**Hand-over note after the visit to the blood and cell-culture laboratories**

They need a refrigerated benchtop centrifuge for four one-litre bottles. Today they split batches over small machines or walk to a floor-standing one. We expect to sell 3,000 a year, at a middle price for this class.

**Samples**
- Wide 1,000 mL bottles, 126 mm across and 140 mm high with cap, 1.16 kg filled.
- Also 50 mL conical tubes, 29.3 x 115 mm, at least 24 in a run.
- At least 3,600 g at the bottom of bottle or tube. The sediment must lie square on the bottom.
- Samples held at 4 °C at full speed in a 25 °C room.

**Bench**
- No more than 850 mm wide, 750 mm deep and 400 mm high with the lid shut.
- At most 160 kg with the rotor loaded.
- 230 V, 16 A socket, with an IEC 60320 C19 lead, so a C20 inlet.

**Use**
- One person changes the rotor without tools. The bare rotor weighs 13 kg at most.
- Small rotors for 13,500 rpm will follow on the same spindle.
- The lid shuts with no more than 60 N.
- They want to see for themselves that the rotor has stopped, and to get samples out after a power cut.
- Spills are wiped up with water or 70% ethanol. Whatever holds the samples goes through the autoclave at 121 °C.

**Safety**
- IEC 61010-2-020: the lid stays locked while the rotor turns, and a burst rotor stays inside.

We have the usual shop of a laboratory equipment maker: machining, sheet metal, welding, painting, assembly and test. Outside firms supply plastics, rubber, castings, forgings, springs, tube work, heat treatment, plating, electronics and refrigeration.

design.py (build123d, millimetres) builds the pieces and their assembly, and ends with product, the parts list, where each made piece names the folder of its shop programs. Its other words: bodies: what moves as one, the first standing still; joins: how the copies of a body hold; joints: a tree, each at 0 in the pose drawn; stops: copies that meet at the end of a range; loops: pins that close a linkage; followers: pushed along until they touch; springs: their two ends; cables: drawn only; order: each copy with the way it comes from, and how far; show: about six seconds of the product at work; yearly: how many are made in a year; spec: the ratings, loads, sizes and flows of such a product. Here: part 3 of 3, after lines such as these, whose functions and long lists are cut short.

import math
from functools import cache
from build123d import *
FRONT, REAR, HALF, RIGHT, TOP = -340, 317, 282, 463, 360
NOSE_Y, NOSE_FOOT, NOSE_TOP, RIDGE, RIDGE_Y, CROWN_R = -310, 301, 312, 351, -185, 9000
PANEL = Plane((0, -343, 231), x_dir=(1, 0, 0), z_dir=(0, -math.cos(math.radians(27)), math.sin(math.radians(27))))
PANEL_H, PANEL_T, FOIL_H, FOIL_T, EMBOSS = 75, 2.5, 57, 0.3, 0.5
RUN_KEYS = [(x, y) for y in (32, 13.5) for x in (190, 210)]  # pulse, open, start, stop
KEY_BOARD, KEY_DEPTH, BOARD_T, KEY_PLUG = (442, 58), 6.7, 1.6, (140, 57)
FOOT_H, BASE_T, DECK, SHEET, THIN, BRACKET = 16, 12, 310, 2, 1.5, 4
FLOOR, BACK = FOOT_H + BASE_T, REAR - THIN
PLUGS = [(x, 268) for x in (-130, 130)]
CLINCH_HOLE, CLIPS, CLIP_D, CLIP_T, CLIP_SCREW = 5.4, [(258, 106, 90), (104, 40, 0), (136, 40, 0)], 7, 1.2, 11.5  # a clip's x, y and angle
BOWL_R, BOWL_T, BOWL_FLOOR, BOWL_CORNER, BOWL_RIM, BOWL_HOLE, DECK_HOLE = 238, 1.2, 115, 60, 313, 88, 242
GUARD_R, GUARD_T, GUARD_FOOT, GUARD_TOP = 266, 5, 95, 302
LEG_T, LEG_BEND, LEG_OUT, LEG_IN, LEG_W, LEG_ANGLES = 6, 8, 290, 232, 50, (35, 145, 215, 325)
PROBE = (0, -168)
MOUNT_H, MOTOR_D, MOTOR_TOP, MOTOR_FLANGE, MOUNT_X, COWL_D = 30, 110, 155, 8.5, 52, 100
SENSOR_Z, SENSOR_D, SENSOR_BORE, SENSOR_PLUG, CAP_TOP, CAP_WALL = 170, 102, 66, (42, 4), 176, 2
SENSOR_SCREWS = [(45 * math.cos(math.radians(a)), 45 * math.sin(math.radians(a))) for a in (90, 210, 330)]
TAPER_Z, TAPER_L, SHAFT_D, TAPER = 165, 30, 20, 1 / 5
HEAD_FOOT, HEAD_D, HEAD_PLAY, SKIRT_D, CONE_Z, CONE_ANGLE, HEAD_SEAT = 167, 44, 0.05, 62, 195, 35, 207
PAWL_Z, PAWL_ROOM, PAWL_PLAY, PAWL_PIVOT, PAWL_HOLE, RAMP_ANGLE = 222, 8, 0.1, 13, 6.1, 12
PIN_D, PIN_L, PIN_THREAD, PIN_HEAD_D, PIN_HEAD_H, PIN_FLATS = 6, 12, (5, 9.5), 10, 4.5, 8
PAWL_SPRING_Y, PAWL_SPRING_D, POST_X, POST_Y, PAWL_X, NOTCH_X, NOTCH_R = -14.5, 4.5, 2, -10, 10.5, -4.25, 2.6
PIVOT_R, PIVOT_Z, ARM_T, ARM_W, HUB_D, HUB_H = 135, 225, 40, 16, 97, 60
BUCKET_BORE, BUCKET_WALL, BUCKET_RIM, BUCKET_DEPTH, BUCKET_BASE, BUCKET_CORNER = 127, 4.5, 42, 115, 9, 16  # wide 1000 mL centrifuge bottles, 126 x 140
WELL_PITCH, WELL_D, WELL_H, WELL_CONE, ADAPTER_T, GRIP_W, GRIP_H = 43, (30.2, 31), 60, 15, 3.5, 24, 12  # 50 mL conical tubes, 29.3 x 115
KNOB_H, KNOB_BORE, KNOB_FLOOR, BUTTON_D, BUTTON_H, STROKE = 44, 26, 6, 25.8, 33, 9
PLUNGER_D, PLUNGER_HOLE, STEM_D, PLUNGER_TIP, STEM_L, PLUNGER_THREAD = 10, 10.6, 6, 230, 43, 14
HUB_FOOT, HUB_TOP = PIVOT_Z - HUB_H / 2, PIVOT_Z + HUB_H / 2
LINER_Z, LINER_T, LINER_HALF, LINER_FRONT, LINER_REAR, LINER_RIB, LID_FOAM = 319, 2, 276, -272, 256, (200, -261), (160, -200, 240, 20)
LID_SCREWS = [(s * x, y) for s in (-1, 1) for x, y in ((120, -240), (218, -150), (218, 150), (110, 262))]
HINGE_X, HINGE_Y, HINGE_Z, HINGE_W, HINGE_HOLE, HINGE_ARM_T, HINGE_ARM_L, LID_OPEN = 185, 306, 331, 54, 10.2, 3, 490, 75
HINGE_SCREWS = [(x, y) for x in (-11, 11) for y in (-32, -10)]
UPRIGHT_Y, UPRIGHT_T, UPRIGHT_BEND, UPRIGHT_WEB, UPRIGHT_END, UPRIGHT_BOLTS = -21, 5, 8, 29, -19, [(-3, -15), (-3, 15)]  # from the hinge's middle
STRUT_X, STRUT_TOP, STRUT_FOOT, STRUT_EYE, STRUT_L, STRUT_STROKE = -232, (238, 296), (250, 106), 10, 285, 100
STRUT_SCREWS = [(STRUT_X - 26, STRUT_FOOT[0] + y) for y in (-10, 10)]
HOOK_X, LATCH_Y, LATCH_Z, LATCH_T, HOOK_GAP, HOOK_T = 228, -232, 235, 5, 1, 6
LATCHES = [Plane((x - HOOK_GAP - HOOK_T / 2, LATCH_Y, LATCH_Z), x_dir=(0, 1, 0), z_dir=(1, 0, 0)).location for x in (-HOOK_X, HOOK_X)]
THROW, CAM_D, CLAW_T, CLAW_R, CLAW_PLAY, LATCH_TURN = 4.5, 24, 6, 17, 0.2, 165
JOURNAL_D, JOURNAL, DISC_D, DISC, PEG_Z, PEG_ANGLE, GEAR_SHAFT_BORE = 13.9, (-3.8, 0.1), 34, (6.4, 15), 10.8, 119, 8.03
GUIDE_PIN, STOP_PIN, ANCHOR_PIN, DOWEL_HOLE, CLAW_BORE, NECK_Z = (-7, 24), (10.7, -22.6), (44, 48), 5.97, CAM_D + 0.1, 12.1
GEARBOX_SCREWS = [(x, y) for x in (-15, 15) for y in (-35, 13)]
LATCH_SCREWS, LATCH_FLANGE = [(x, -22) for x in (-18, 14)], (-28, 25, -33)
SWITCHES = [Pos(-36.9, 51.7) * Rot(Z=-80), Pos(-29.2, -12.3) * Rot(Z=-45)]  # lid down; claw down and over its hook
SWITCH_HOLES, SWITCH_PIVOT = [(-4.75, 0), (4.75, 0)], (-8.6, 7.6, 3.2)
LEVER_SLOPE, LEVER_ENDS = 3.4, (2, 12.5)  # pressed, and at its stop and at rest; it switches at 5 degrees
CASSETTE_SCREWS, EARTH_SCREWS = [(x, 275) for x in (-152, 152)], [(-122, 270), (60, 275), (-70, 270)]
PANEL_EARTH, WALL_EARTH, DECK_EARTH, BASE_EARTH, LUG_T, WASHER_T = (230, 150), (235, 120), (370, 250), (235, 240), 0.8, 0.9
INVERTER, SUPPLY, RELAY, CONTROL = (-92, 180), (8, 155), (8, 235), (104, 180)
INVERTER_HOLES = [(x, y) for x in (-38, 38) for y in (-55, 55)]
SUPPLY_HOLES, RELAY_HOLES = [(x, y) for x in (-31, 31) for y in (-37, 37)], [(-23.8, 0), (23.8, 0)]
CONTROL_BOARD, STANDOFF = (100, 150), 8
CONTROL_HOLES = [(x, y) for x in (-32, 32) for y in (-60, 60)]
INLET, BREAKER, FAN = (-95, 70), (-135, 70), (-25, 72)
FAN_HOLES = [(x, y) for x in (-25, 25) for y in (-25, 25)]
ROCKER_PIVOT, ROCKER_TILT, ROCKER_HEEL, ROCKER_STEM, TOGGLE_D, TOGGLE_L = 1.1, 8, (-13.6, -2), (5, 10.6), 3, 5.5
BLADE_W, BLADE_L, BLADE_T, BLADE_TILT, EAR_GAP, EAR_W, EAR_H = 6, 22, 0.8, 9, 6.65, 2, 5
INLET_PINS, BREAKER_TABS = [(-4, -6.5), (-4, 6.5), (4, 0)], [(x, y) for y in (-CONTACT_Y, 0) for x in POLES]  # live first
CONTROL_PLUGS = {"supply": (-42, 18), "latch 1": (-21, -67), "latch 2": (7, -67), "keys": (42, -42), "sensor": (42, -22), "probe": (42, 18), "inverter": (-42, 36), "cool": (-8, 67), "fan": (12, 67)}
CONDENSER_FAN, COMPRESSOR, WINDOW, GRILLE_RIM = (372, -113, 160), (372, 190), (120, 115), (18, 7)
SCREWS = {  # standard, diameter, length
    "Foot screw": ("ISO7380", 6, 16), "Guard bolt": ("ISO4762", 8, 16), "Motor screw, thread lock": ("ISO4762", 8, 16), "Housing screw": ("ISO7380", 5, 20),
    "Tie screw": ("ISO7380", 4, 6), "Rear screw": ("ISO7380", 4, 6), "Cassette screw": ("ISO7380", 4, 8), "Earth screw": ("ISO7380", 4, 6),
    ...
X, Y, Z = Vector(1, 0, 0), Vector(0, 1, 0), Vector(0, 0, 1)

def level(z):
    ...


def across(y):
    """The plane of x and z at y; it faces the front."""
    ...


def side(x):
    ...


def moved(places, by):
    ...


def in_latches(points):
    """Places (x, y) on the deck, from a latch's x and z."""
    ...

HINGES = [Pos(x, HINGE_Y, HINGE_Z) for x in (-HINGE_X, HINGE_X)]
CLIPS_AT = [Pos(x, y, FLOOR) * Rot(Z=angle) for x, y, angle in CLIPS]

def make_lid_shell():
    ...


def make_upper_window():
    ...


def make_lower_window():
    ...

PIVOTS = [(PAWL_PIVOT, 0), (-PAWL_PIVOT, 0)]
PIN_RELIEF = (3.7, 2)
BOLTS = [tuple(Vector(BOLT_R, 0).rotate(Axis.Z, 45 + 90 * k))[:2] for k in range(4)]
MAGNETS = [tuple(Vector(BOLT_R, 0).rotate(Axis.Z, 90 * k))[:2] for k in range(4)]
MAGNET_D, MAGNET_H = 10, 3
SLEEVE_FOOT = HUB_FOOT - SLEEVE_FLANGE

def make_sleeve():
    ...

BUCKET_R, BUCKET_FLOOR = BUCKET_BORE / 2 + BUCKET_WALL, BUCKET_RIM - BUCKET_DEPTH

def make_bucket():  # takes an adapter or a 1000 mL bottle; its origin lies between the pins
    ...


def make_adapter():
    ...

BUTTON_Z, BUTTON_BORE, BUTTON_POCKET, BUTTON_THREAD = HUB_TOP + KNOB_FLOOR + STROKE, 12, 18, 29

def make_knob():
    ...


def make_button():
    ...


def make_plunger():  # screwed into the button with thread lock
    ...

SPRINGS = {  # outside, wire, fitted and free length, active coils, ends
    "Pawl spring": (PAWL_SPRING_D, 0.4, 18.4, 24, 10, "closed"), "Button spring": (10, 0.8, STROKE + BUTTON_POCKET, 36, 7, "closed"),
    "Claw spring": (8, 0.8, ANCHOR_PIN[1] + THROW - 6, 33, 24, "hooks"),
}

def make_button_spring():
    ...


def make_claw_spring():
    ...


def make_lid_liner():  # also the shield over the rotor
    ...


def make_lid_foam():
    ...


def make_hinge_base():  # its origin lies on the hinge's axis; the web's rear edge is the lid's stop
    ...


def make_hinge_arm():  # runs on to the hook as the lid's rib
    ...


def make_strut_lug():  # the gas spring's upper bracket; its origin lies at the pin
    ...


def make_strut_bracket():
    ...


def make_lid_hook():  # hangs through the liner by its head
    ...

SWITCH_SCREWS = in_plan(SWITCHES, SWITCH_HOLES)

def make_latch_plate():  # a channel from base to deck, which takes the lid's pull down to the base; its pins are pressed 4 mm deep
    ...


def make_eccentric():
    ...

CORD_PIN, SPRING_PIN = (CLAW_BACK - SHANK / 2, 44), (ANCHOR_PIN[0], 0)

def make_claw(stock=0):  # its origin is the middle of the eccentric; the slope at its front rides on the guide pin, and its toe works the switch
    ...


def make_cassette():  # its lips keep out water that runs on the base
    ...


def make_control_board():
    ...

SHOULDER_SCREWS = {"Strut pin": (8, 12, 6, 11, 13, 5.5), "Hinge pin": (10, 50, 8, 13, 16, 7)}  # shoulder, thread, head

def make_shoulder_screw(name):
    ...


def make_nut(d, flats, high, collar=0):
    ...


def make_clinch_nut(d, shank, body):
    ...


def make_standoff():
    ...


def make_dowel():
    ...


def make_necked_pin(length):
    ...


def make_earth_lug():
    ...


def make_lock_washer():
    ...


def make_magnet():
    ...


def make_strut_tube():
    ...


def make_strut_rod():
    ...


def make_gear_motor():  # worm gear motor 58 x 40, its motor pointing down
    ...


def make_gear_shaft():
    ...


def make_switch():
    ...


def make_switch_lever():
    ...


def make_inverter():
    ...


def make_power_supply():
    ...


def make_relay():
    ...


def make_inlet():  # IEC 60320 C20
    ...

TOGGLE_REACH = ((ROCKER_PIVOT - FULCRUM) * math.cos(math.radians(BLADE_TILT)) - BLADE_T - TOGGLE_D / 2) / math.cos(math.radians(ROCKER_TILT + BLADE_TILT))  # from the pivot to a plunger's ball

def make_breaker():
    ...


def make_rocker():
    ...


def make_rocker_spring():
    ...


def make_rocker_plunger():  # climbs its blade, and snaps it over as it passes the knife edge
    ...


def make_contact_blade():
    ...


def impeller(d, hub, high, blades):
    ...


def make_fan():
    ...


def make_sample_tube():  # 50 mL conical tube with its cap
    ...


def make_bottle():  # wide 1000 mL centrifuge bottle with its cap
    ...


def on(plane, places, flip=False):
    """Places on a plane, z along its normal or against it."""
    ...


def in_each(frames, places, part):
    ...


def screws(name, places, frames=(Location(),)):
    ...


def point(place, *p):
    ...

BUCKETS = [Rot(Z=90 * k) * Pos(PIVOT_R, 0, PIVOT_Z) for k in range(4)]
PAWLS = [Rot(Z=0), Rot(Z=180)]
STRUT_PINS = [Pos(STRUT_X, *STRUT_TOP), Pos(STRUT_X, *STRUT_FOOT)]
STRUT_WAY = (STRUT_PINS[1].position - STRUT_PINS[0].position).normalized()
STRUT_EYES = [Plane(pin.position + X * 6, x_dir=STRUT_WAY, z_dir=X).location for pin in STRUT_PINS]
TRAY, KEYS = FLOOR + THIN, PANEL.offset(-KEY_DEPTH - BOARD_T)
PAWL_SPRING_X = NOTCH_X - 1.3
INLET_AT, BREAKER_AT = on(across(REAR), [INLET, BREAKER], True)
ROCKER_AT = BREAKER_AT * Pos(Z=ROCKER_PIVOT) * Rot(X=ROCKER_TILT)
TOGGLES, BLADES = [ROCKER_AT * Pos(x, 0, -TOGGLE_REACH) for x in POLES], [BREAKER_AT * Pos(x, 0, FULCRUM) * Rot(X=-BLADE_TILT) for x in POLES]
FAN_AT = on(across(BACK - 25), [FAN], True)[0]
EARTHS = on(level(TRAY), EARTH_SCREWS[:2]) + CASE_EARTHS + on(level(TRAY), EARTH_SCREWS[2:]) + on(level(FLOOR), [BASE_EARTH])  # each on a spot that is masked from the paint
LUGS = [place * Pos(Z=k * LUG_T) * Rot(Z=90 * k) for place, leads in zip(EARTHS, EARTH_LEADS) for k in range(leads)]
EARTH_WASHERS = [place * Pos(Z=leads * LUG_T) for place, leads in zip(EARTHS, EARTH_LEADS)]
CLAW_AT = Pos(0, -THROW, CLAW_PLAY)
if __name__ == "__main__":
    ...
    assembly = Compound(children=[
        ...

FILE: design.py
        Location() * make_sleeve(),  # Rotor sleeve-1
        *screws("Sleeve screw, thread lock", on(level(SLEEVE_FOOT + 5.5), BOLTS, True)),  # Sleeve screw, thread lock
        *[place * make_magnet() for place in on(level(SLEEVE_FOOT + 0.2), MAGNETS)],  # Rotor magnet
        Pos(Z=HUB_TOP) * make_knob(),  # Rotor knob-1
        *screws("Knob screw, thread lock", on(level(HUB_TOP + KNOB_FLOOR), BOLTS)),  # Knob screw, thread lock
        Pos(Z=HUB_TOP) * make_plunger(),  # Plunger-1
        Pos(Z=HUB_TOP + KNOB_FLOOR) * make_button_spring(),  # Button spring-1
        Pos(Z=BUTTON_Z) * make_button(),  # Button-1
        *in_each(BUCKETS, [Location()], make_bucket()),  # Bucket
        *in_each(BUCKETS[::2], [Pos(Z=BUCKET_FLOOR)], make_adapter()),  # Adapter
        *in_each(BUCKETS[1::2], [Pos(Z=BUCKET_FLOOR)], make_bottle()),  # Sample bottle
        *in_each(BUCKETS[::2], [Pos(Z=BUCKET_FLOOR + ADAPTER_T)], make_sample_tube()),  # Sample tube
        Location() * make_lid_shell(),  # Lid shell-1
        Location() * make_lid_liner(),  # Lid liner-1
        Pos(Z=LINER_Z + LINER_T) * make_lid_foam(),  # Lid foam-1
        Pos(Z=TOP - 2) * make_upper_window(),  # Upper window-1
        Pos(Z=LINER_Z) * make_lower_window(),  # Lower window-1
        *screws("Lid screw", on(level(LINER_Z), LID_SCREWS, True)),  # Lid screw
        *in_each(LATCHES, [Location()], make_lid_hook()),  # Lid hook
        *in_each(HINGES, [Location()], make_hinge_arm()),  # Hinge arm
        *in_each(HINGES, [Location()], make_hinge_base()),  # Hinge base
        *in_each(HINGES, on(side(BRACKET - HINGE_W / 2), [(0, 0)]), make_shoulder_screw("Hinge pin")),  # Hinge pin
        *in_each(HINGES, on(side(-HINGE_W / 2), [(0, 0)], True), make_nut(8, 13, 6.8, 2.4)),  # Hinge nut
        *screws("Hinge screw", on(level(DECK - SHEET - UPRIGHT_T - HINGE_Z), HINGE_SCREWS, True), HINGES),  # Hinge screw
        STRUT_PINS[0] * make_strut_lug(),  # Strut lug-1
        STRUT_PINS[1] * make_strut_bracket(),  # Strut bracket-1
        *screws("Bracket screw", on(level(FLOOR + BRACKET), STRUT_SCREWS)),  # Bracket screw
        STRUT_EYES[0] * make_strut_tube(),  # Gas spring tube-1
        STRUT_EYES[1] * make_strut_rod(),  # Gas spring rod-1
        *in_each(STRUT_PINS, on(side(0), [(0, 0)]), make_shoulder_screw("Strut pin")),  # Strut pin
        *in_each(STRUT_PINS, on(side(-BRACKET), [(0, 0)], True), make_nut(6, 10, 5.2, 1.8)),  # Strut nut
        *in_each(LATCHES, [Location()], make_latch_plate()),  # Latch plate
        *in_each(LATCHES, on(level(-BRACKET), [GUIDE_PIN, STOP_PIN]), make_dowel()),  # Latch pin
        *in_each(LATCHES, on(level(-BRACKET), [ANCHOR_PIN]), make_necked_pin(20)),  # Spring anchor
        *in_each(LATCHES, [Pos(Z=-LATCH_T)], make_gear_motor()),  # Latch motor
        *in_each(LATCHES, [Pos(Z=-LATCH_T) * Rot(Z=PEG_ANGLE)], make_gear_shaft()),  # Latch shaft
        *screws("Gearbox screw", on(level(0), GEARBOX_SCREWS), LATCHES),  # Gearbox screw
        *in_each(LATCHES, [Location()], make_eccentric()),  # Eccentric
        *screws("Set screw, thread lock", [Rot(Z=PEG_ANGLE) * Location((28, 0, PEG_Z), (0, 90, 0))], LATCHES),  # Set screw, thread lock
        *in_each(LATCHES, [CLAW_AT], make_claw()),  # Claw
        *in_each(LATCHES, [CLAW_AT * Pos(*pin) for pin in (SPRING_PIN, CORD_PIN)], make_necked_pin(16)),  # Claw pin
        *in_each(LATCHES, [Location((ANCHOR_PIN[0], ANCHOR_PIN[1] - 3, NECK_Z), (90, 0, 0))], make_claw_spring()),  # Claw spring
        *in_each(LATCHES, SWITCHES, make_switch()),  # Latch switch
        *in_each(LATCHES, SWITCHES, make_switch_lever()),  # Switch lever
        *screws("Switch screw", on(level(6.4), SWITCH_SCREWS), LATCHES),  # Switch screw
        *screws("Latch screw, thread lock", on(level(DECK), in_latches(LATCH_SCREWS))),  # Latch screw, thread lock
        *screws("Latch bolt, thread lock", on(level(FLOOR + LATCH_T), in_latches(LATCH_SCREWS))),  # Latch bolt, thread lock
        Location() * make_cassette(),  # Cassette-1
        *screws("Cassette screw", on(level(TRAY), CASSETTE_SCREWS)),  # Cassette screw
        *[place * make_clinch_nut(4, CLINCH_HOLE, 7.9) for place in on(level(FLOOR), moved(RELAY_HOLES, RELAY) + EARTH_SCREWS, True)],  # Cassette nut
        *[place * make_earth_lug() for place in LUGS],  # Earth lug
        *[place * make_lock_washer() for place in EARTH_WASHERS],  # Earth lock washer
        *screws("Earth screw", [Pos(Z=WASHER_T)], EARTH_WASHERS[:5]),  # Earth screw
        *screws("Earth post screw", [Pos(Z=WASHER_T)], EARTH_WASHERS[5:]),  # Earth post screw
        Pos(*INVERTER, TRAY) * make_inverter(),  # Inverter-1
        *screws("Inverter screw", on(level(FLOOR), moved(INVERTER_HOLES, INVERTER), True)),  # Inverter screw
        Pos(*SUPPLY, TRAY) * make_power_supply(),  # Power supply-1
        *screws("Supply screw", on(level(FLOOR), moved(SUPPLY_HOLES, SUPPLY), True)),  # Supply screw
        Pos(*RELAY, TRAY) * make_relay(),  # Compressor relay-1
        *screws("Relay screw", on(level(TRAY + 3), moved(RELAY_HOLES, RELAY))),  # Relay screw
        *[place * make_standoff() for place in on(level(FLOOR), moved(CONTROL_HOLES, CONTROL))],  # Standoff
        Pos(*CONTROL, FLOOR + STANDOFF) * make_control_board(),  # Control board-1
        *screws("Board screw", on(level(FLOOR + STANDOFF + BOARD_T), moved(CONTROL_HOLES, CONTROL))),  # Board screw
        INLET_AT * make_inlet(),  # Mains inlet-1
        BREAKER_AT * make_breaker(),  # Mains switch-1
        ROCKER_AT * make_rocker(),  # Mains rocker-1
        *[place * Pos(Z=TOGGLE_L) * make_rocker_spring() for place in TOGGLES],  # Rocker spring
        *[place * make_rocker_plunger() for place in TOGGLES],  # Rocker plunger
        *[place * make_contact_blade() for place in BLADES],  # Contact blade
        FAN_AT * make_fan(),  # Cassette fan-1
        FAN_AT * Pos(Z=13) * impeller(56, 31, 17, 7),  # Fan wheel-1
        *screws("Fan screw", on(across(REAR), moved(FAN_HOLES, FAN), True)),  # Fan screw
    ])


# ---------------------------------------------------------------- product

def each(name, last, first=1):
    return [f"{name}-{n}" for n in range(first, last + 1)]


def thread(male, d, pitch, start, end):
    return {"male": male, "d": d, "pitch": pitch, "from": list(start), "to": list(end)}


def tapped(places, d, pitch, z0, z1):
    return [thread(False, d, pitch, (x, y, z0), (x, y, z1)) for x, y in places]


def bought(name, material, finish, grams, **more):
    return {"bought": name, "material": material, "finish": finish, "grams": grams, **more}


def shoulder_screw(name, pitch, grams):
    d, length, size, thread_l = SHOULDER_SCREWS[name][:4]
    return bought(f"shoulder screw {d} x {length}, M{size}, ISO 7379, 12.9", "alloy steel 12.9", "blackened steel", grams, threads=[thread(True, size, pitch, (0, 0, -2.4), (0, 0, -thread_l))])


def put(*copies, way=Z, travel=40, **more):
    return {"put": [c for item in copies for c in ([item] if isinstance(item, str) else item)], "from": list(way), "travel": travel, **more}


def led(*copies, path):
    return {"put": put(*copies)["put"], "path": [list(move) for move in path]}


def group(name, *steps):
    return {"group": name, "steps": list(steps)}


def joint(name, kind, on_body, at, axis, limits=None, **more):
    return {"name": name, "type": kind, "on": on_body, "moves": name, "at": list(at), "axis": list(axis), **({"range": limits} if limits else {}), **more}


CASE, STEEL, STRONG, ZINC, STAINLESS = "#d4d5cc", "mild steel S235", "structural steel S355", "zinc steel", "stainless steel"
MADE = {  # material and finish
    "Base": (STEEL, "#5a4a38 paint"), "Guard ring": (STRONG, "dark grey paint"), "Guard leg": (STEEL, "dark grey paint"),
    **dict.fromkeys(["Housing", "Cooling housing", "Rear panel"], ("steel DC01", CASE + " paint")),
    **dict.fromkeys(["Lid liner", "Hinge arm"], (STRONG, CASE + " paint")), "Strut lug": (STEEL, CASE + " paint"), **dict.fromkeys(["Hinge base", "Hinge upright"], (STRONG, ZINC)),
    "Strut bracket": (STEEL, ZINC), "Latch plate": (STRONG, ZINC), "Lid hook": ("wear steel 450 HB", CASE + " paint"),
    "Claw": ("alloy steel 42CrMo4", "blackened steel"), "Eccentric": ("alloy steel 42CrMo4", "blackened steel"), "Cassette": ("galvanised steel DX51D", ZINC),
    **dict.fromkeys(["Front cover", "Cooling front", "Cooling top", "Lid shell"], ("ABS V0", CASE + " plastic")),
    "Display frame": ("ABS V0", "#c9cbca plastic"), "Key foil": ("PET", "#6098cb plastic"), "Upper window": ("PC", "clear"), "Lower window": ("PC", "clear"),
    "Bowl": ("stainless steel 304", STAINLESS), **dict.fromkeys(["Lower evaporator", "Upper evaporator", "Connecting pipe"], ("copper", "copper")),
    "Insulation": ("foam", "#d9c98f plastic"), "Lid foam": ("foam", "dark grey plastic"), "Gasket": ("rubber EPDM", "black rubber"), "Motor boot": ("rubber EPDM", "black rubber"),
    "Sensor cap": ("PBT-GF30", "black plastic"), "Drive head": ("alloy steel 42CrMo4", "nickel"), "Head cap": ("stainless steel 303", STAINLESS),
    **dict.fromkeys(["Pawl", "Rotor sleeve", "Drive pin", "Plunger", "Rotor yoke"], ("stainless steel 420", STAINLESS)),
    "Bucket": ("aluminium 7075-T6", "#3c3f44 anodised aluminium"), "Rotor knob": ("aluminium 6061-T6", "aluminium"), "Button": ("aluminium 6061-T6", "aluminium"),
    "Adapter": ("PP", "#e8e8e0 plastic"), **dict.fromkeys(SPRINGS, ("stainless steel 304", STAINLESS)),
    **dict.fromkeys(["Control board", "Key board", "Sensor board"], ("FR4", "green plastic")),
    "Grille": ("steel DC01", CASE + " paint"), "Cover bracket": (STEEL, ZINC),
}
# the condensing unit, the motor and the display are built to order by their makers, to the outside sizes drawn here
UNIT = "refrigeration condensing unit R404A, 230 V, 800 W at -10 C, with expansion valve and pressure switch"
MOTOR = "three-phase induction motor 230 V 1100 W from 4200 to 15200 rpm, 2.5 N m, ball bearings, shaft fan, thermal cut-out, taper shaft"
MOUNT, GEAR_MOTOR = "anti-vibration mount 30 x 30, M8 male and female, 40 Shore A", "self-locking DC worm gear motor 24 V 12 W, 30 rpm, 1.8 N m, 8 mm D shaft"
STRUT, SWITCH = "gas spring with eyes 8/18, stroke 100, length 285, 325 N", "sealed snap-action lever microswitch 20 x 10 x 6.4, IP67, gold contacts, 30 V 0.1 A"
ROCKER, AXIAL_FAN, SEAL = "rocker switch with thermal circuit breaker, 2-pole, 16 A 250 V, operating force 5 N", "fan 24 V 2 W, 60 x 60 x 25", "bonded seal M8, 8.7 x 14 x 1, nitrile, 400 bar"
TAPE = "self-adhesive closed-cell foam insulating tape 50 x 3, three layers"
pieces = {
    **{name: {"folder": name.lower().replace(" ", "_"), "material": material, "finish": finish} for name, (material, finish) in MADE.items()},
    **{name: {"bought": f"{standard} {'M' * (standard != 'TAPPING')}{d}x{length}"} for name, (standard, d, length) in SCREWS.items()},
    "Housing nut": {"bought": "CLINCH M5"}, "Cassette nut": {"bought": "CLINCH M4"}, "Case nut": {"bought": "CLINCH M4"}, "Standoff": {"bought": f"STANDOFF M3x{STANDOFF}"}, "Latch pin": {"bought": "ISO2338 6x18"},
    "Hinge nut": {"bought": "ISO7040 M8"}, "Strut nut": {"bought": "ISO7040 M6"}, "Probe nut": {"bought": "ISO4035 M8"}, "Mount lock nut": {"bought": "ISO4035 M8"},
    "Rotor magnet": bought(f"samarium-cobalt disc magnet {MAGNET_D} x {MAGNET_H}, nickel plated, 250 C", "samarium cobalt", "nickel", 2),
    "Probe seal ring": bought(SEAL, ZINC, ZINC, 0.51), "Probe seal lip": bought(SEAL, "rubber NBR", "black rubber", 0.04),
    "Cable clip": bought("nylon P-clip 7 mm, 10 wide, M4, black", "PA6", "black plastic", 0.7),
    "Strut pin": shoulder_screw("Strut pin", 1, 12), "Hinge pin": shoulder_screw("Hinge pin", 1.25, 45),
    "Spring anchor": bought("grooved pin with neck 6 x 20, DIN 1469 C", "steel", ZINC, 4.2), "Claw pin": bought("grooved pin with neck 6 x 16, DIN 1469 C", "steel", ZINC, 3.3),
    "Liquid lagging": bought(TAPE, "foam", "black rubber", 7), "Suction lagging": bought(TAPE, "foam", "black rubber", 9),
    "Earth lug": bought("crimp ring terminal M4, uninsulated, 1.5-2.5 mm2", "copper, tinned", "tin", 0.74), "Earth lock washer": bought("spring lock washer M4, DIN 127 B, 4.1 x 7.6 x 0.9", ZINC, ZINC, 0.19),
    "Foot": bought("rubber foot 50 x 16 with steel washer, screw hole M6, 68 kg", "rubber", "black rubber", 35),
    "Release plug": bought("hole plug 13 mm, flat head 16.5, panel 0.8 to 3.2", "PA6", "black plastic", 0.6),
    "Condenser": bought(UNIT, "steel, copper and aluminium", "black paint", 6500), "Condenser fan": bought(UNIT, "aluminium", "aluminium", 150),
    "Compressor": bought(UNIT, "steel", "black paint", 11500), "Unit pipes": bought(UNIT, "copper", "copper", 350),
    "Mount stud": bought(MOUNT, ZINC, ZINC, 18.4, threads=[thread(True, 8, 1.25, (0, 0, 0), (0, 0, -20))]),
    "Mount rubber": bought(MOUNT, "rubber, 40 shore a", "black rubber", 20.6, flexible=True),
    "Mount plate": bought(MOUNT, ZINC, ZINC, 13.7, threads=tapped([(0, 0)], 8, 1.25, 0, -8)),
    "Motor": bought(MOTOR, "aluminium, steel and copper", "aluminium", 7000, threads=tapped(SENSOR_SCREWS, 3, 0.5, SENSOR_Z, SENSOR_Z - 9)),
    "Motor shaft": bought(MOTOR, "steel", "steel", 350, threads=tapped([(0, 0)], 6, 1, TAPER_Z + TAPER_L, TAPER_Z + TAPER_L - 16)),
    "Temperature probe": bought("PT1000 temperature probe, M8, stainless", "stainless steel 304", STAINLESS, 12, threads=[thread(True, 8, 1.25, (0, 0, 0), (0, 0, -14))]),
    "Gas spring tube": bought(STRUT, STEEL, "black paint", 108), "Gas spring rod": bought(STRUT, "steel C35", "chrome", 76),
    "Latch motor": bought(GEAR_MOTOR, "zinc and steel", ZINC, 340, threads=tapped(GEARBOX_SCREWS, 4, 0.7, 0, -6)), "Latch shaft": bought(GEAR_MOTOR, "steel", "steel", 18),
    "Latch switch": bought(SWITCH, "pbt", "black plastic", 1.6), "Switch lever": bought(SWITCH, "stainless steel 301", STAINLESS, 0.15),
    "Display": bought("character LCD module 26 x 1 with backlight, I2C, 3.3 V 0.5 W", "glass", "#a9d8f5 plastic", 60),
    "Inverter": bought("frequency inverter 230 V 1.5 kW with mains filter, brake resistor, standstill contact and two-channel safe torque off", "aluminium and plastics", "dark grey plastic", 1100, threads=tapped(INVERTER_HOLES, 4, 0.7, 0, 8)),
    "Power supply": bought("enclosed switching power supply 230 V to 24 V, 50 W", "aluminium", "aluminium", 230, threads=tapped(SUPPLY_HOLES, 3, 0.5, 0, 2)),
    "Compressor relay": bought("solid state relay 25 A, 24 to 380 V AC, control 3 to 32 V DC", "pbt and aluminium", "black plastic", 100),
    "Mains inlet": bought("IEC appliance inlet C20, 16 A, snap-in, 1.5 mm panel", "PA6", "black plastic", 18),
    "Mains switch": bought(ROCKER, "PA6", "black plastic", 19), "Mains rocker": bought(ROCKER, "PA6", "black plastic", 2.8),
    "Rocker spring": bought(ROCKER, "spring steel", "steel", 0.08), "Rocker plunger": bought(ROCKER, "PA6", "white plastic", 0.05), "Contact blade": bought(ROCKER, "copper, silver plated", "silver", 1),
    "Cassette fan": bought(AXIAL_FAN, "pbt, glass-filled", "black plastic", 38), "Fan wheel": bought(AXIAL_FAN, "pbt, glass-filled", "dark grey plastic", 26),
    "Sample tube": bought("conical centrifuge tube 50 mL with cap, filled", "PP", "clear", 63, prop=True),
    "Sample bottle": bought("wide centrifuge bottle 1000 mL with cap, 126 x 140, filled", "PP", "clear", 1160, prop=True),
}
for name in ("Sleeve screw, thread lock", "Knob screw, thread lock"):  # autoclaved with the rotor
    pieces[name] |= {"material": "stainless steel A2-70", "finish": STAINLESS}
pieces["Plunger"]["threads"] = [thread(True, STEM_D, 1, (0, 0, STEM_L), (0, 0, STEM_L - PLUNGER_THREAD))]
pieces["Drive pin"]["threads"] = [thread(True, PIN_THREAD[0], 0.8, (0, 0, -PIN_RELIEF[1]), (0, 0, -PIN_THREAD[1]))]
pieces["Button"]["threads"] = tapped([(0, 0)], STEM_D, 1, BUTTON_POCKET, BUTTON_THREAD)

bodies = {
    "frame": ["Base-1"],
    "lid": ["Lid shell-1", "Lid liner-1", "Lid foam-1", "Upper window-1", "Lower window-1", "Strut lug-1", "Strut pin-1", "Strut nut-1",
            *each("Lid screw", 8), *each("Lid hook", 2), *each("Hinge arm", 2)],
    "strut": ["Gas spring tube-1"], "strut rod": ["Gas spring rod-1"], "mains": ["Mains rocker-1"], "cassette fan": ["Fan wheel-1"], "condenser fan": ["Condenser fan-1"],
    "spindle": ["Motor shaft-1", "Drive head-1", "Head screw, thread lock-1", "Head cap-1", *each("Drive pin", 2)],
    "rotor": ["Rotor yoke-1", "Rotor sleeve-1", "Rotor knob-1", *each("Sleeve screw, thread lock", 4), *each("Knob screw, thread lock", 4), *each("Rotor magnet", 4)],
    "button": ["Button-1", "Plunger-1"],
}
UNLATCHED, OPEN = {"latch 1": LATCH_TURN, "latch 2": LATCH_TURN}, {"latch 1": LATCH_TURN, "latch 2": LATCH_TURN, "lid": LID_OPEN}
LIFTED, MAINS_ON = {"comes_out": True, "holds_by": "hand"}, -2 * ROCKER_TILT
joints = [
    joint("lid", "hinge", "frame", HINGES[0].position, -X, [0, LID_OPEN], after=UNLATCHED),
    joint("strut", "hinge", "lid", STRUT_EYES[0].position, X, [0, LID_OPEN + 10]),
    joint("strut rod", "slide", "strut", STRUT_EYES[1].position, STRUT_WAY, [0, STRUT_STROKE - 6]),
    joint("spindle", "hinge", "frame", (0, 0, MOTOR_TOP), Z),
    joint("rotor", "slide", "spindle", (0, 0, CONE_Z), Z, [0, 65], after={**OPEN, "button": STROKE}, **LIFTED),
    joint("button", "slide", "rotor", (0, 0, BUTTON_Z), -Z, [0, STROKE], after=OPEN),
    joint("mains", "hinge", "frame", ROCKER_AT.position, X, [MAINS_ON, 0], holds_by=["Rocker plunger-1", "Contact blade-1"]),
    joint("cassette fan", "hinge", "frame", FAN_AT.position, Y), joint("condenser fan", "hinge", "frame", CONDENSER_FAN, X),
]

stops = [{"joint": "lid", "at": LID_OPEN, "between": ["Hinge arm-1", "Hinge base-1"]}, {"joint": "button", "at": STROKE, "between": ["Button-1", "Rotor knob-1"]},
         {"joint": "button", "at": 0, "between": ["Plunger-1", "Rotor knob-1"]}, *[{"joint": "mains", "at": at, "between": ["Mains rocker-1", "Mains switch-1"]} for at in (0, MAINS_ON)]]
followers = []
springs = [{"copy": "Button spring-1", "from": ["rotor", [0, 0, HUB_TOP + KNOB_FLOOR]], "to": ["button", [0, 0, BUTTON_Z + BUTTON_POCKET]]},
           {"copy": "Gas spring rod-1", "from": ["lid", list(STRUT_EYES[0].position)], "to": ["frame", list(STRUT_EYES[1].position)]}]  # no coil: its gas pushes with 330 to 420 N
COILS = ["Lower evaporator-1", "Upper evaporator-1"]
NUTS_IN = {"Housing-1": each("Case nut", 6) + ["Case nut-11"], "Cooling housing-1": each("Case nut", 10, 7) + ["Case nut-12"] + each("Case nut", 17, 14), "Rear panel-1": ["Case nut-13"]}
joins = [
    *[[leg, "Guard ring-1", "weld"] for leg in each("Guard leg", 4)],  # MIG fillets
    *[[part, "Lid liner-1", "weld"] for part in (*each("Hinge arm", 2), *each("Lid hook", 2), "Strut lug-1")],
    *[[part, "Bowl-1", "solder"] for part in COILS], ["Gasket-1", "Housing-1", "snap"], ["Motor boot-1", "Bowl-1", "snap"],
    ["Insulation-1", "Bowl-1", "glue"],
    [*COILS, "solder"], *[[link, end, "solder"] for link, part in zip(each("Connecting pipe", 2), COILS) for end in (part, "Unit pipes-1")],  # silver brazed with a torch
    ["Liquid lagging-1", "Connecting pipe-1", "glue"], ["Suction lagging-1", "Connecting pipe-2", "glue"],
    ["Display frame-1", "Front cover-1", "glue"],
    ["Key foil-1", "Display frame-1", "glue"], ["Display-1", "Key board-1", "solder"],
    ["Upper window-1", "Lid shell-1", "glue"], ["Lower window-1", "Lid liner-1", "glue"], ["Lid foam-1", "Lid liner-1", "glue"],
    *[[nut, "Housing-1" if n < 4 else "Cooling housing-1", "press"] for n, nut in enumerate(each("Housing nut", 6))],
    *[[nut, part, "press"] for part, nuts in NUTS_IN.items() for nut in nuts],
    *[[part, "Cassette-1", "press"] for part in each("Cassette nut", 5) + each("Standoff", 4)],
    *[[part, "Cassette-1", "snap"] for part in ("Mains inlet-1", "Mains switch-1")], *[[plug, "Rear panel-1", "snap"] for plug in each("Release plug", 2)],
    *[[magnet, "Rotor sleeve-1", "glue"] for magnet in each("Rotor magnet", 4)],  # epoxy that bears the autoclave
]
latch_steps = []
for n, (latch, pawl) in enumerate(zip(LATCHES, PAWLS), 1):
    guide, stop, anchor = *each("Latch pin", 2 * n, 2 * n - 1), f"Spring anchor-{n}"
    claw_pins = each("Claw pin", 2 * n, 2 * n - 1)
    joins += [[pin, f"Latch plate-{n}", "press"] for pin in (guide, stop, anchor)] + [[pin, f"Claw-{n}", "press"] for pin in claw_pins]
    bodies |= {f"latch {n}": [f"Eccentric-{n}", f"Latch shaft-{n}", f"Set screw, thread lock-{n}"], f"claw {n}": [f"Claw-{n}", *claw_pins], f"pawl {n}": [f"Pawl-{n}"]}
    joints += [joint(f"latch {n}", "hinge", "frame", latch.position, X, [0, LATCH_TURN], holds_by=[f"Latch shaft-{n}", f"Latch motor-{n}"]),
               joint(f"claw {n}", "hinge", f"latch {n}", point(latch, 0, -THROW, 0), X, [-LATCH_TURN - 13, 2]),  # on its turning eccentric; against the plate it swings only from -18 to 8 degrees
               joint(f"pawl {n}", "hinge", "spindle", point(pawl, *PIVOTS[0], PAWL_Z), -Z, [0, 18])]
    stops += [{"joint": f"latch {n}", "at": at, "between": [f"Set screw, thread lock-{n}", pin]} for at, pin in ((0, guide), (LATCH_TURN, stop))]
    followers += [{"joint": f"claw {n}", "between": [f"Claw-{n}", guide], "toward": 1}, {"joint": f"pawl {n}", "between": [f"Pawl-{n}", "Plunger-1", "Rotor sleeve-1"], "toward": -1}]
    for k, (name, place, cam) in enumerate(zip(("lid switch", "claw switch"), SWITCHES, ("Lid hook", "Claw")), 2 * n - 1):
        bodies[f"{name} {n}"] = [f"Switch lever-{k}"]
        joints.append(joint(f"{name} {n}", "hinge", "frame", point(latch * place, *SWITCH_PIVOT), X, [end - LEVER_SLOPE for end in LEVER_ENDS]))
        followers.append({"joint": f"{name} {n}", "between": [f"Switch lever-{k}", f"{cam}-{n}"], "toward": 1})
    seat = (PAWL_SPRING_Y, PAWL_Z + PAWL_ROOM / 2)
    springs += [{"copy": f"Pawl spring-{n}", "from": ["spindle", point(pawl, PAWL_SPRING_X, *seat)], "to": [f"pawl {n}", point(pawl, PAWL_SPRING_X + SPRINGS["Pawl spring"][2], *seat)]},
                {"copy": f"Claw spring-{n}", "from": ["frame", point(latch, ANCHOR_PIN[0], ANCHOR_PIN[1] - 3, NECK_Z)], "to": [f"claw {n}", point(latch, SPRING_PIN[0], 3 - THROW, NECK_Z)]}]
    latch_steps += [group(
        f"latch {n}", put(f"Latch plate-{n}"), put(guide, stop, anchor, way=X), put(f"Latch motor-{n}", f"Latch shaft-{n}", way=-X), put(each("Gearbox screw", 4 * n, 4 * n - 3), way=X),
        group(f"claw {n}", put(f"Claw-{n}"), put(claw_pins, way=X)), put(f"@claw {n}", way=X), put(f"Eccentric-{n}", way=X),
        put(f"Set screw, thread lock-{n}", way=Y.rotate(Axis.X, PEG_ANGLE)), put(f"Claw spring-{n}", way=X),
        put(each("Latch switch", 2 * n, 2 * n - 1), each("Switch lever", 2 * n, 2 * n - 1), way=X), put(each("Switch screw", 4 * n, 4 * n - 3), way=X))]
for n, bucket in enumerate(BUCKETS, 1):
    pair = (n + 1) // 2  # opposite buckets carry like loads
    load, copy = (f"adapter {pair}", f"Adapter-{pair}") if n % 2 else (f"bottle {pair}", f"Sample bottle-{pair}")
    bodies |= {f"bucket {n}": [f"Bucket-{n}"], load: [copy]}
    # a hand lifts a bucket with the lid up, but speed swings it out with the lid locked
    joints += [joint(f"bucket {n}", "turn-slide", "rotor", bucket.position, Z, {"slide": [0, 130], "turn": [0, 90]}, about=list(-Y.rotate(Axis.Z, 90 * n - 90)), after=OPEN, **LIFTED),
               joint(load, "slide", f"bucket {n}", bucket.position, Z, [0, BUCKET_DEPTH + 5], after=OPEN, **LIFTED)]
for n, bucket in enumerate(BUCKETS[::2], 1):
    bodies[f"tube {n}"] = [f"Sample tube-{n}"]
    joints.append(joint(f"tube {n}", "slide", f"adapter {n}", bucket.position, Z, [0, WELL_H + 5], after=OPEN, **LIFTED))
for n, (toggle, pole) in enumerate(zip(TOGGLES, BLADES), 1):
    bodies |= {f"toggle {n}": [f"Rocker plunger-{n}"], f"pole {n}": [f"Contact blade-{n}"]}
    joints += [joint(f"toggle {n}", "slide", "mains", toggle.position, Plane(toggle).z_dir, [0, 0.5]), joint(f"pole {n}", "hinge", "frame", pole.position, X, [0, 2 * BLADE_TILT])]
    stops += [{"joint": f"pole {n}", "at": at, "between": [f"Contact blade-{n}", "Mains switch-1"]} for at in (0, 2 * BLADE_TILT)]
    followers += [{"joint": f"toggle {n}", "between": [f"Rocker plunger-{n}", f"Contact blade-{n}"], "toward": -1}, {"joint": f"pole {n}", "between": [f"Contact blade-{n}", "Mains rocker-1"], "pushed": True}]
    springs.append({"copy": f"Rocker spring-{n}", "from": ["mains", point(toggle, 0, 0, TOGGLE_REACH)], "to": [f"toggle {n}", point(toggle, 0, 0, TOGGLE_L)]})

NORMAL, EARTH_SET = PANEL.z_dir, ("Earth lug", "Earth lock washer", "Earth screw")
order = [
    put("Base-1"), put(each("Foot", 4), way=-Z), put(each("Foot screw", 4), way=-Z),
    put(each("Mount stud", 4), each("Mount rubber", 4), each("Mount plate", 4)), put(each("Mount lock nut", 4), way=-Z),
    put("Strut bracket-1"), put(each("Bracket screw", 2)), put(each("Cable clip", 3, 2)), put(each("Clip screw", 3, 2)),
    group("guard", put("Guard ring-1"), put(each("Guard leg", 4), way=-Z)), put("@guard", travel=300),
    *[led(each("Guard bolt", 2 * n, 2 * n - 1), path=[Z * 17, X.rotate(Axis.Z, angle) * -40, Z * 300]) for n, angle in enumerate(LEG_ANGLES, 1)],
    put(each("Hinge upright", 2), travel=300), led(each("Upright screw", 4), path=[Z * 20, Y * 80]),
    group("bowl", put("Bowl-1"), *[put(part, way=-Z, travel=200) for part in COILS[::-1]], put("Probe seal ring-1", "Probe seal lip-1"), put("Temperature probe-1"), put("Probe nut-1", way=-Z), put("Insulation-1", way=-Z, travel=220)),
    put("@bowl", travel=280), led(each("Connecting pipe", 2), path=[Z * -12, X * 100]),  # brazed to the tails while this side is open
    put("Condenser-1", "Condenser fan-1", "Compressor-1", "Unit pipes-1", way=X, travel=200), put(each("Unit screw", 4)),
    {"put": ["Liquid lagging-1", "Suction lagging-1"], "in_place": "wound"}, put("Cable clip-1", way=X, travel=20), put("Clip screw-1"),
    *latch_steps, put("@latch 1", "@latch 2", way=-Y, travel=120), led(each("Latch bolt, thread lock", 4), path=[Z * 20, Y * -100]),
    group("keys", put("Display frame-1"), put("Key foil-1", way=NORMAL), group("board", put("Key board-1"), put("Display-1", way=NORMAL)), put("@board", way=-NORMAL), put(each("Key board screw", 9), way=-NORMAL)),
    group("front", put("Front cover-1"), put(each("Cover bracket", 4), way=Y), put(each("Cover screw", 4), way=Y), put("@keys", way=NORMAL)),
    group("case", put("Housing-1"), led(each("Case nut", 6), path=[Y * -3, Z * -300]), put("Case nut-11", way=X),
          *[led(each("Housing nut", n, n - 1), path=[Z * 3, way * 30, Z * -20]) for n, way in ((2, X), (4, -X))],
          group("side", put("Cooling housing-1"), led(each("Housing nut", 6, 5), path=[Z * 3, X * -30, Z * -20]), led(each("Case nut", 8, 7), path=[Y * -3, Z * -300]),
                led(each("Case nut", 10, 9), path=[X * 3, Z * -300]), put("Case nut-12"), put(each("Case nut", 17, 14), way=-X, travel=200), put("Cooling top-1"), put(each("Top screw", 4), way=-Z),
                put("Cooling front-1", way=-Y), led(each("Cover screw", 8, 5), path=[Y * 20, Z * -10, X * -200])),
          put("@side", way=X), put(each("Tie screw", 2), way=-X)),
    put("@case", travel=320), put(each("Housing screw", 6), way=-Z), put(each("Latch screw, thread lock", 4)), put("Grille-1", way=X), put(each("Grille screw", 4), way=X), put("Gasket-1"),
    group("motor", put("Motor-1", "Motor shaft-1"), put("Sensor board-1"), put("Sensor cap-1"), put(each("Sensor screw", 3))),
    put("@motor", travel=300), put(each("Motor screw, thread lock", 4), travel=280), put("Motor boot-1", travel=220),
    put("@front", way=-Y, travel=80), put(each("Upper front screw", 2)), put(each("Lower front screw", 2), way=-Z),  # once motor, latches and keys are wired
    put("Drive head-1", travel=160), put("Head screw, thread lock-1", travel=160), put(each("Pawl", 2), travel=120), put(each("Pawl spring", 2), travel=120), put("Head cap-1", travel=120), put(each("Drive pin", 2), travel=120),
    group("rotor", put("Rotor yoke-1"), put("Rotor sleeve-1", way=-Z, travel=50), put(each("Sleeve screw, thread lock", 4), way=-Z), put(each("Rotor magnet", 4), way=-Z),
          group("knob", put("Rotor knob-1"), put("Plunger-1", way=-Z, travel=50), put("Button spring-1", travel=50), put("Button-1")), put("@knob"), put(each("Knob screw, thread lock", 4))),
    put("@rotor", travel=150),  # its sleeve swings the sprung pawls aside
    put(each("Bucket", 4), travel=180), put(each("Adapter", 2), each("Sample bottle", 2), travel=170), put(each("Sample tube", 2), travel=160),
    group("lid", put("Lid liner-1"), put(each("Hinge arm", 2)), put("Strut lug-1", way=-Z), put(each("Lid hook", 2), travel=60),
          put("Lower window-1", way=-Z), put("Lid foam-1"), put(each("Hinge base", 2), way=-Z),
          *[step for n in (1, 2) for step in (put(f"Hinge pin-{n}", way=X, travel=70), put(f"Hinge nut-{n}", way=-X))],
          put("Lid shell-1"), put(each("Lid screw", 8), way=-Z), put("Upper window-1"),
          put("Gas spring tube-1", "Gas spring rod-1", way=X), put("Strut pin-1", way=X), put("Strut nut-1", way=-X)),
    put("@lid", travel=230),  # with the latches run open
    led(each("Hinge screw", 8), path=[Z * -42, Y * 80]), led("Strut pin-2", path=[X * 45, Y * 100]), led("Strut nut-2", path=[X * -8, Y * 100]),
    group("cassette", put("Cassette-1"), put(each("Cassette nut", 5), each("Standoff", 4), way=-Z),
          put("Mains inlet-1", "Mains switch-1", "Mains rocker-1", each("Rocker spring", 2), each("Rocker plunger", 2), each("Contact blade", 2), way=Y),
          put("Cassette fan-1", "Fan wheel-1", way=-Y), put(each("Fan screw", 4), way=Y), put("Inverter-1", "Power supply-1", "Compressor relay-1", "Control board-1"),
          put(each("Inverter screw", 4), each("Supply screw", 4), way=-Z), put(each("Relay screw", 2), each("Board screw", 4)),
          *[put(each(part, 2)) for part in EARTH_SET], *[put(part) for part in (*each("Earth lug", 8, 6), "Earth lock washer-6", "Earth post screw-1")]),
    led("@cassette", path=[Z * 8, Y * 230]), led(each("Cassette screw", 2), path=[Z * 100, Y * 60]),
    *[led(f"{part}-{n}", path=[Plane(EARTHS[n - 1]).z_dir * 40, Y * 100]) for n in (3, 4) for part in EARTH_SET],
    *[led(part, path=[Z * 40, Y * 100]) for part in (*each("Earth lug", 12, 9), "Earth lock washer-7", "Earth post screw-2")],
    group("rear", put("Rear panel-1"), put("Case nut-13", way=Y), *[put(f"{part}-5", way=-Y) for part in EARTH_SET]),
    put("@rear", way=Y), put(each("Rear screw", 8), each("Release plug", 2), way=Y),
]


def cable(d, colour, *places, start="frame"):
    """A cable through places; at each it heads from the place before to the one after."""
    dots = [Vector(*p) for p in places]
    ways = [(b - a).normalized() for a, b in zip(dots[:1] + dots[:-1], dots[1:] + dots[-1:])]
    return {"d": d, "finish": f"{colour} plastic", "through": [["frame" if k else start, list(p), list(w)] for k, (p, w) in enumerate(zip(dots, ways))]}


def rise(p, height=12):
    return [p, (p[0], p[1], p[2] + height)]


def plug(name, pin=1):
    """The top of a pin's socket on the control board, and the way up from it."""
    x, y = CONTROL_PLUGS[name]
    along = 2.5 * (pin - 1) * (3.96 / 2.5 if name == "supply" else 1)
    return rise((CONTROL[0] + x + along * (abs(y) > 60), CONTROL[1] + y + along * (abs(y) < 60), FLOOR + STANDOFF + BOARD_T + 6))


def terminal(unit, x, y, high):
    return rise((unit[0] + x, unit[1] + y, TRAY + high))[::-1]


def tab(place, at, depth):
    return [point(place, *at, -depth), point(place, *at, -depth - 10)]


def clipped(clip, strand, r):
    """Where a strand of a bundle passes a clip, r off its middle."""
    x, _, z = Vector(r, 0, 0).rotate(Axis.Y, 137.5 * strand)
    return [point(CLIPS_AT[clip], x, y, CLIP_T + CLIP_D / 2 + z) for y in (12, -12)]


def to_unit(strand):
    lanes = moved([(178, 250, 70), (186, 135, 60), (220, 108, 40), (282, 107, 38), (291, 108, 70), (294, 114, 235), (330, 285, 240)], (0, -3 * strand))
    return lanes[:3] + clipped(0, strand, 1.9) + lanes[3:]


RUN = FLOOR + 6  # the height at which the harness lies on the base
LOOP = [(135, 235, 72), (160, 250, 68), (171, 225, 52), (170, 110, 42)]  # the slack that lets the cassette come out with its plugs in
EARTH, CASE_BOND, TO_WALL, TO_DECK, TO_PANEL, *POSTS = ([point(place, 13, 0, 2), point(place, 23, 0, 5)] for place in LUGS)
BOND, TO_BASE = POSTS[:3], POSTS[3:]
STARTER = (COMPRESSOR[0], COMPRESSOR[1] + 108, 170)
cables = [
    cable(3, "green", *tab(INLET_AT, INLET_PINS[2], 37), *EARTH[::-1]),
    cable(3, "green", *BOND[2], (-94, 263, 60), (-88, 260, 80), *terminal(INVERTER, 4, 68, 40)),
    cable(3, "green", *BOND[1], (-66, 286, 48), (0, 274, 50), *to_unit(2), *rise(moved([STARTER], (20, 0))[0], 30)[::-1]),
    cable(3, "green", *BOND[0], (-36, 262, 60), (-26, 240, 62), *terminal(SUPPLY, -12, 41, 18)),
    cable(3, "green", *CASE_BOND, (150, 266, 56), (190, 244, 46), *TO_BASE[2][::-1]),
    cable(3, "green", *TO_BASE[0], (266, 256, 80), *TO_WALL[::-1]),
    cable(3, "green", *TO_BASE[1], (262, 280, 90), *TO_PANEL[::-1]),
    cable(3, "green", *TO_BASE[3], (268, 160, 50), (272, 118, 54), (284, 113, 56), (293, 116, 75), (294, 124, 150), (296, 135, 240), (380, 225, 280), *TO_DECK[::-1]),
    cable(3, "brown", *terminal(RELAY, 13, 16, 23)[::-1], *to_unit(1), *rise(STARTER, 30)[::-1]),
    cable(3, "brown", *tab(BREAKER_AT, BREAKER_TABS[2], 26), (-70, 268, 84), *terminal(RELAY, -13, 16, 23)),
    cable(3, "blue", *tab(BREAKER_AT, BREAKER_TABS[3], 26), (-70, 272, 84), *to_unit(0), *rise(moved([STARTER], (-20, 0))[0], 30)[::-1]),
    cable(6, "black", *rise(moved([STARTER], (10, 0))[0], 40), (330, 250, 245), (305, -60, 230), *rise((CONDENSER_FAN[0] - 45, CONDENSER_FAN[1], CONDENSER_FAN[2] + 38), 20)[::-1]),
    cable(8, "grey", *terminal(INVERTER, 36, 68, 40)[::-1], (-44, 262, 82), (-29, 250, 78), (-28, 120, 78), (0, 88, 78), (0, 72, 78)),  # motor: three phases, earth and cut-out
    cable(5, "grey", *plug("inverter", 4), (20, 208, 80), (-22, 256, 72), (-55, 264, 84), *terminal(INVERTER, 20, 68, 40)),
    cable(4, "grey", *plug("keys", 2), *LOOP, (140, 78, RUN), *clipped(2, 0, 1.2), (130, -150, RUN), (140, -268, 60), (140, -276, 250), *tab(KEYS.location, KEY_PLUG, 5)[::-1]),
    cable(2.5, "grey", *plug("sensor", 3), *LOOP, (120, 76, 50), (85, 10, 80), (60, 5, 100), (57.5, 5, MOTOR_TOP - 6), (54, 5, MOTOR_TOP + 1.5), (46, 5, MOTOR_TOP + 1.5), (*SENSOR_PLUG, SENSOR_Z - 5)),
]
for k, (mains, low) in enumerate((("brown", "red"), ("blue", "black"))):
    cables += [
        cable(3, mains, *tab(INLET_AT, INLET_PINS[k], 37), *tab(BREAKER_AT, BREAKER_TABS[k], 26)[::-1]),
        cable(3, mains, *tab(BREAKER_AT, BREAKER_TABS[k + 2], 26), *terminal(INVERTER, 12 * k - 38, 68, 40)),
        cable(3, mains, *terminal(INVERTER, 12 * k - 38, 68, 40)[::-1], (-60, 262 + 3 * k, 88), (-32, 260 + 3 * k, 80), (-24, 230, 72 - 4 * k), *terminal(SUPPLY, 9 * k - 30, 41, 18)),
        cable(2, low, *terminal(SUPPLY, 30 - 9 * k, 41, 18)[::-1], *plug("supply", k + 1)[::-1]),
        cable(1.5, low, *plug("cool", k + 1), *terminal(RELAY, 13 - 26 * k, -16, 23)),
        cable(1.5, low, *plug("fan", k + 1), (40, 280, 56), *tab(FAN_AT, (27 - 2 * k, 16), 0)[::-1]),
        cable(1.5, low, *plug("probe", k + 1), *LOOP, (137, 76, RUN), *clipped(2, k + 1, 2.5), (135, 0, RUN), (110 + 2 * k, -80, RUN), (2 * k - 1, PROBE[1], 70), (2 * k - 1, PROBE[1], BOWL_FLOOR - 13)),
    ]
for n, (latch, way) in enumerate(zip(LATCHES, (-1, 1)), 1):
    leads = [(pin, [(-38, -135, -15), (x, -115, -LATCH_T - 16.5), (x, -100, -LATCH_T - 16.5)]) for pin, x in ((1, -10), (2, 10))]
    for pin, place, near in zip((4, 5), SWITCHES, ([(-55, -60, 12), (-56, 30, 10)], [(-48, -60, 3)])):
        leads += [(number, near + [point(place, x, y, 3.2) for y in (-16, -9.3)]) for number, x in ((pin - 1, -8), (pin, 0.8))]  # the lid's switch feeds the claw's
    for k, (pin, ends) in enumerate(leads):
        trunk = moved([(104, -100, RUN), (way * 150, -255, RUN), (latch.position.X - 10, LATCH_Y - 45, 70)], (1.6 * k + 10 * n - 10, 0))
        strand = k + 6 * n - 6
        cables.append(cable(1.5, "white", *plug(f"latch {n}", pin), *LOOP, (112, 76, RUN + 2), *clipped(1, strand, 0.8 * math.sqrt(strand)), *trunk, *[point(latch, *p) for p in ends]))
    x, y, z = point(latch, CORD_PIN[0], CORD_PIN[1] - THROW, NECK_Z)  # the release cord is tied round its pin's neck, runs round the guard ring, and hangs slack behind its plug
    turn = [(way * (GUARD_R + GUARD_T + 1.5) * math.cos(a), (GUARD_R + GUARD_T + 1.5) * math.sin(a), z) for a in (-0.25, 0, 0.25, 0.55)]
    cables.append(cable(1.5, "red", (x, y, z), *turn, (way * 160, 250, z - 50), (PLUGS[n - 1][0], REAR - 9.5, PLUGS[n - 1][1]), start=f"claw {n}"))


def act(name, joint_name, grip, at, by, curve, hold="Base-1"):
    return {"act": name, "joint": joint_name, "from": curve[0][0], "to": curve[-1][0], "grip": grip, "at": list(at), "hold": hold, "by": by, "curve": curve, "source": "worked"}


GAS = "Gas spring rod-1"
acts = [
    act("switch on", "mains", "Mains rocker-1", point(ROCKER_AT, 0, 12, 3.15), [*each("Rocker spring", 2), *[[f"Rocker plunger-{n}", f"Contact blade-{n}"] for n in (1, 2)]],
        [[0, 5.1], [-6, 4.2], [-10, -0.3], [MAINS_ON, -1.3]]),
    {"act": "key press", "grip": "Key foil-1", "at": list(PANEL.from_local_coords((*RUN_KEYS[1], FOIL_T + EMBOSS))), "hold": "Base-1", "from": 0, "to": 0.45,
     "by": ["the embossed foil and the bought tact switch's dome"], "curve": [[0, 0], [0.2, 1.8], [0.4, 5.4], [0.45, 5]], "source": "worked"},
    act("lift lid", "lid", "Lid shell-1", (0, NOSE_Y + 1, NOSE_FOOT), [GAS], [[3, -5], [27, -8], [50, -10], [LID_OPEN, -14]]),  # the gas spring lifts it, and the hand only steadies it
    act("press rotor button", "button", "Button-1", (0, 0, BUTTON_Z + BUTTON_H), ["Button spring-1", "Pawl spring-1", "Pawl spring-2"], [[0, 7], [STROKE, 18]], "Rotor knob-1"),
    act("lift rotor", "rotor", "Rotor knob-1", (0, 0, HUB_TOP + KNOB_H - 4), [], [[0, 190], [65, 190]]),  # as loaded; 110 N with the buckets taken off, as is usual
    act("bucket hang", "bucket 1.slide", "Bucket-1", (PIVOT_R + BUCKET_R - 2.5, 0, PIVOT_Z + BUCKET_RIM - 2), [], [[130, 16], [0, 16]]),
    act("lift adapter", "adapter 1", "Adapter-1", (PIVOT_R, BUCKET_BORE / 2 - 2, PIVOT_Z + BUCKET_RIM + GRIP_H - 2), [], [[0, 2.8], [BUCKET_DEPTH + 5, 2.8]]),
    act("lift bottle", "bottle 1", "Sample bottle-1", (0, PIVOT_R, PIVOT_Z + BUCKET_FLOOR + 132), [], [[0, 11.5], [BUCKET_DEPTH + 5, 11.5]]),
    act("tube from hole", "tube 1", "Sample tube-1", (PIVOT_R, 0, PIVOT_Z + BUCKET_FLOOR + 110), [], [[0, 0.6], [WELL_H + 5, 0.6]]),
    act("turn rotor by hand", "spindle", "Rotor knob-1", (0, 0, HUB_TOP + KNOB_H - 4), ["bearing drag"], [[0, 40], [10, 25], [90, 25]]),
    act("close lid", "lid", "Lid shell-1", (0, RIDGE_Y, RIDGE), [GAS], [[LID_OPEN, 24], [50, 20], [27, 18], [0.7, 13], [0.3, 40]]),  # from there the latches pull it down
]

product = {
    "name": "Refrigerated benchtop centrifuge, 4 x 1000 mL", "yearly": 3000,
    "pieces": pieces, "bodies": bodies, "joins": joins, "joints": joints, "stops": stops, "followers": followers, "springs": springs, "order": order,
    "loops": [{"between": ["strut rod", "frame"], "at": list(STRUT_EYES[1].position), "axis": list(X)}],
    "cables": cables,
    # 121 kg and 19 kg of loaded rotor; speed and field are this rotor's
    "spec": {"size": [749, 673, 360], "grams": 140000, "volts": 230, "watts": 1950, "rpm": 4200, "rcf": 4000, "range_c": [-10, 40],
             "mates": [["Adapter-1", "tube 50 hole"]], "wetted": ["Bowl-1", "Adapter-1"], "meets": ["water", "ethanol"], "acts": acts},
    "show": [
        {"move": {"mains": MAINS_ON}, "seconds": 0.2}, {"light": True, "seconds": 0.3}, {"move": UNLATCHED, "seconds": 0.7}, {"move": {"lid": LID_OPEN}, "seconds": 1.2},
        {"move": {"spindle": 180, **{f"bucket {n}.turn": 90 for n in range(1, 5)}}, "seconds": 1},
        {"move": {"spindle": 360, **{f"bucket {n}.turn": 0 for n in range(1, 5)}}, "seconds": 1},
        {"move": {"lid": 0}, "seconds": 1.2}, {"move": dict.fromkeys(UNLATCHED, 0), "seconds": 0.7},
    ],
}
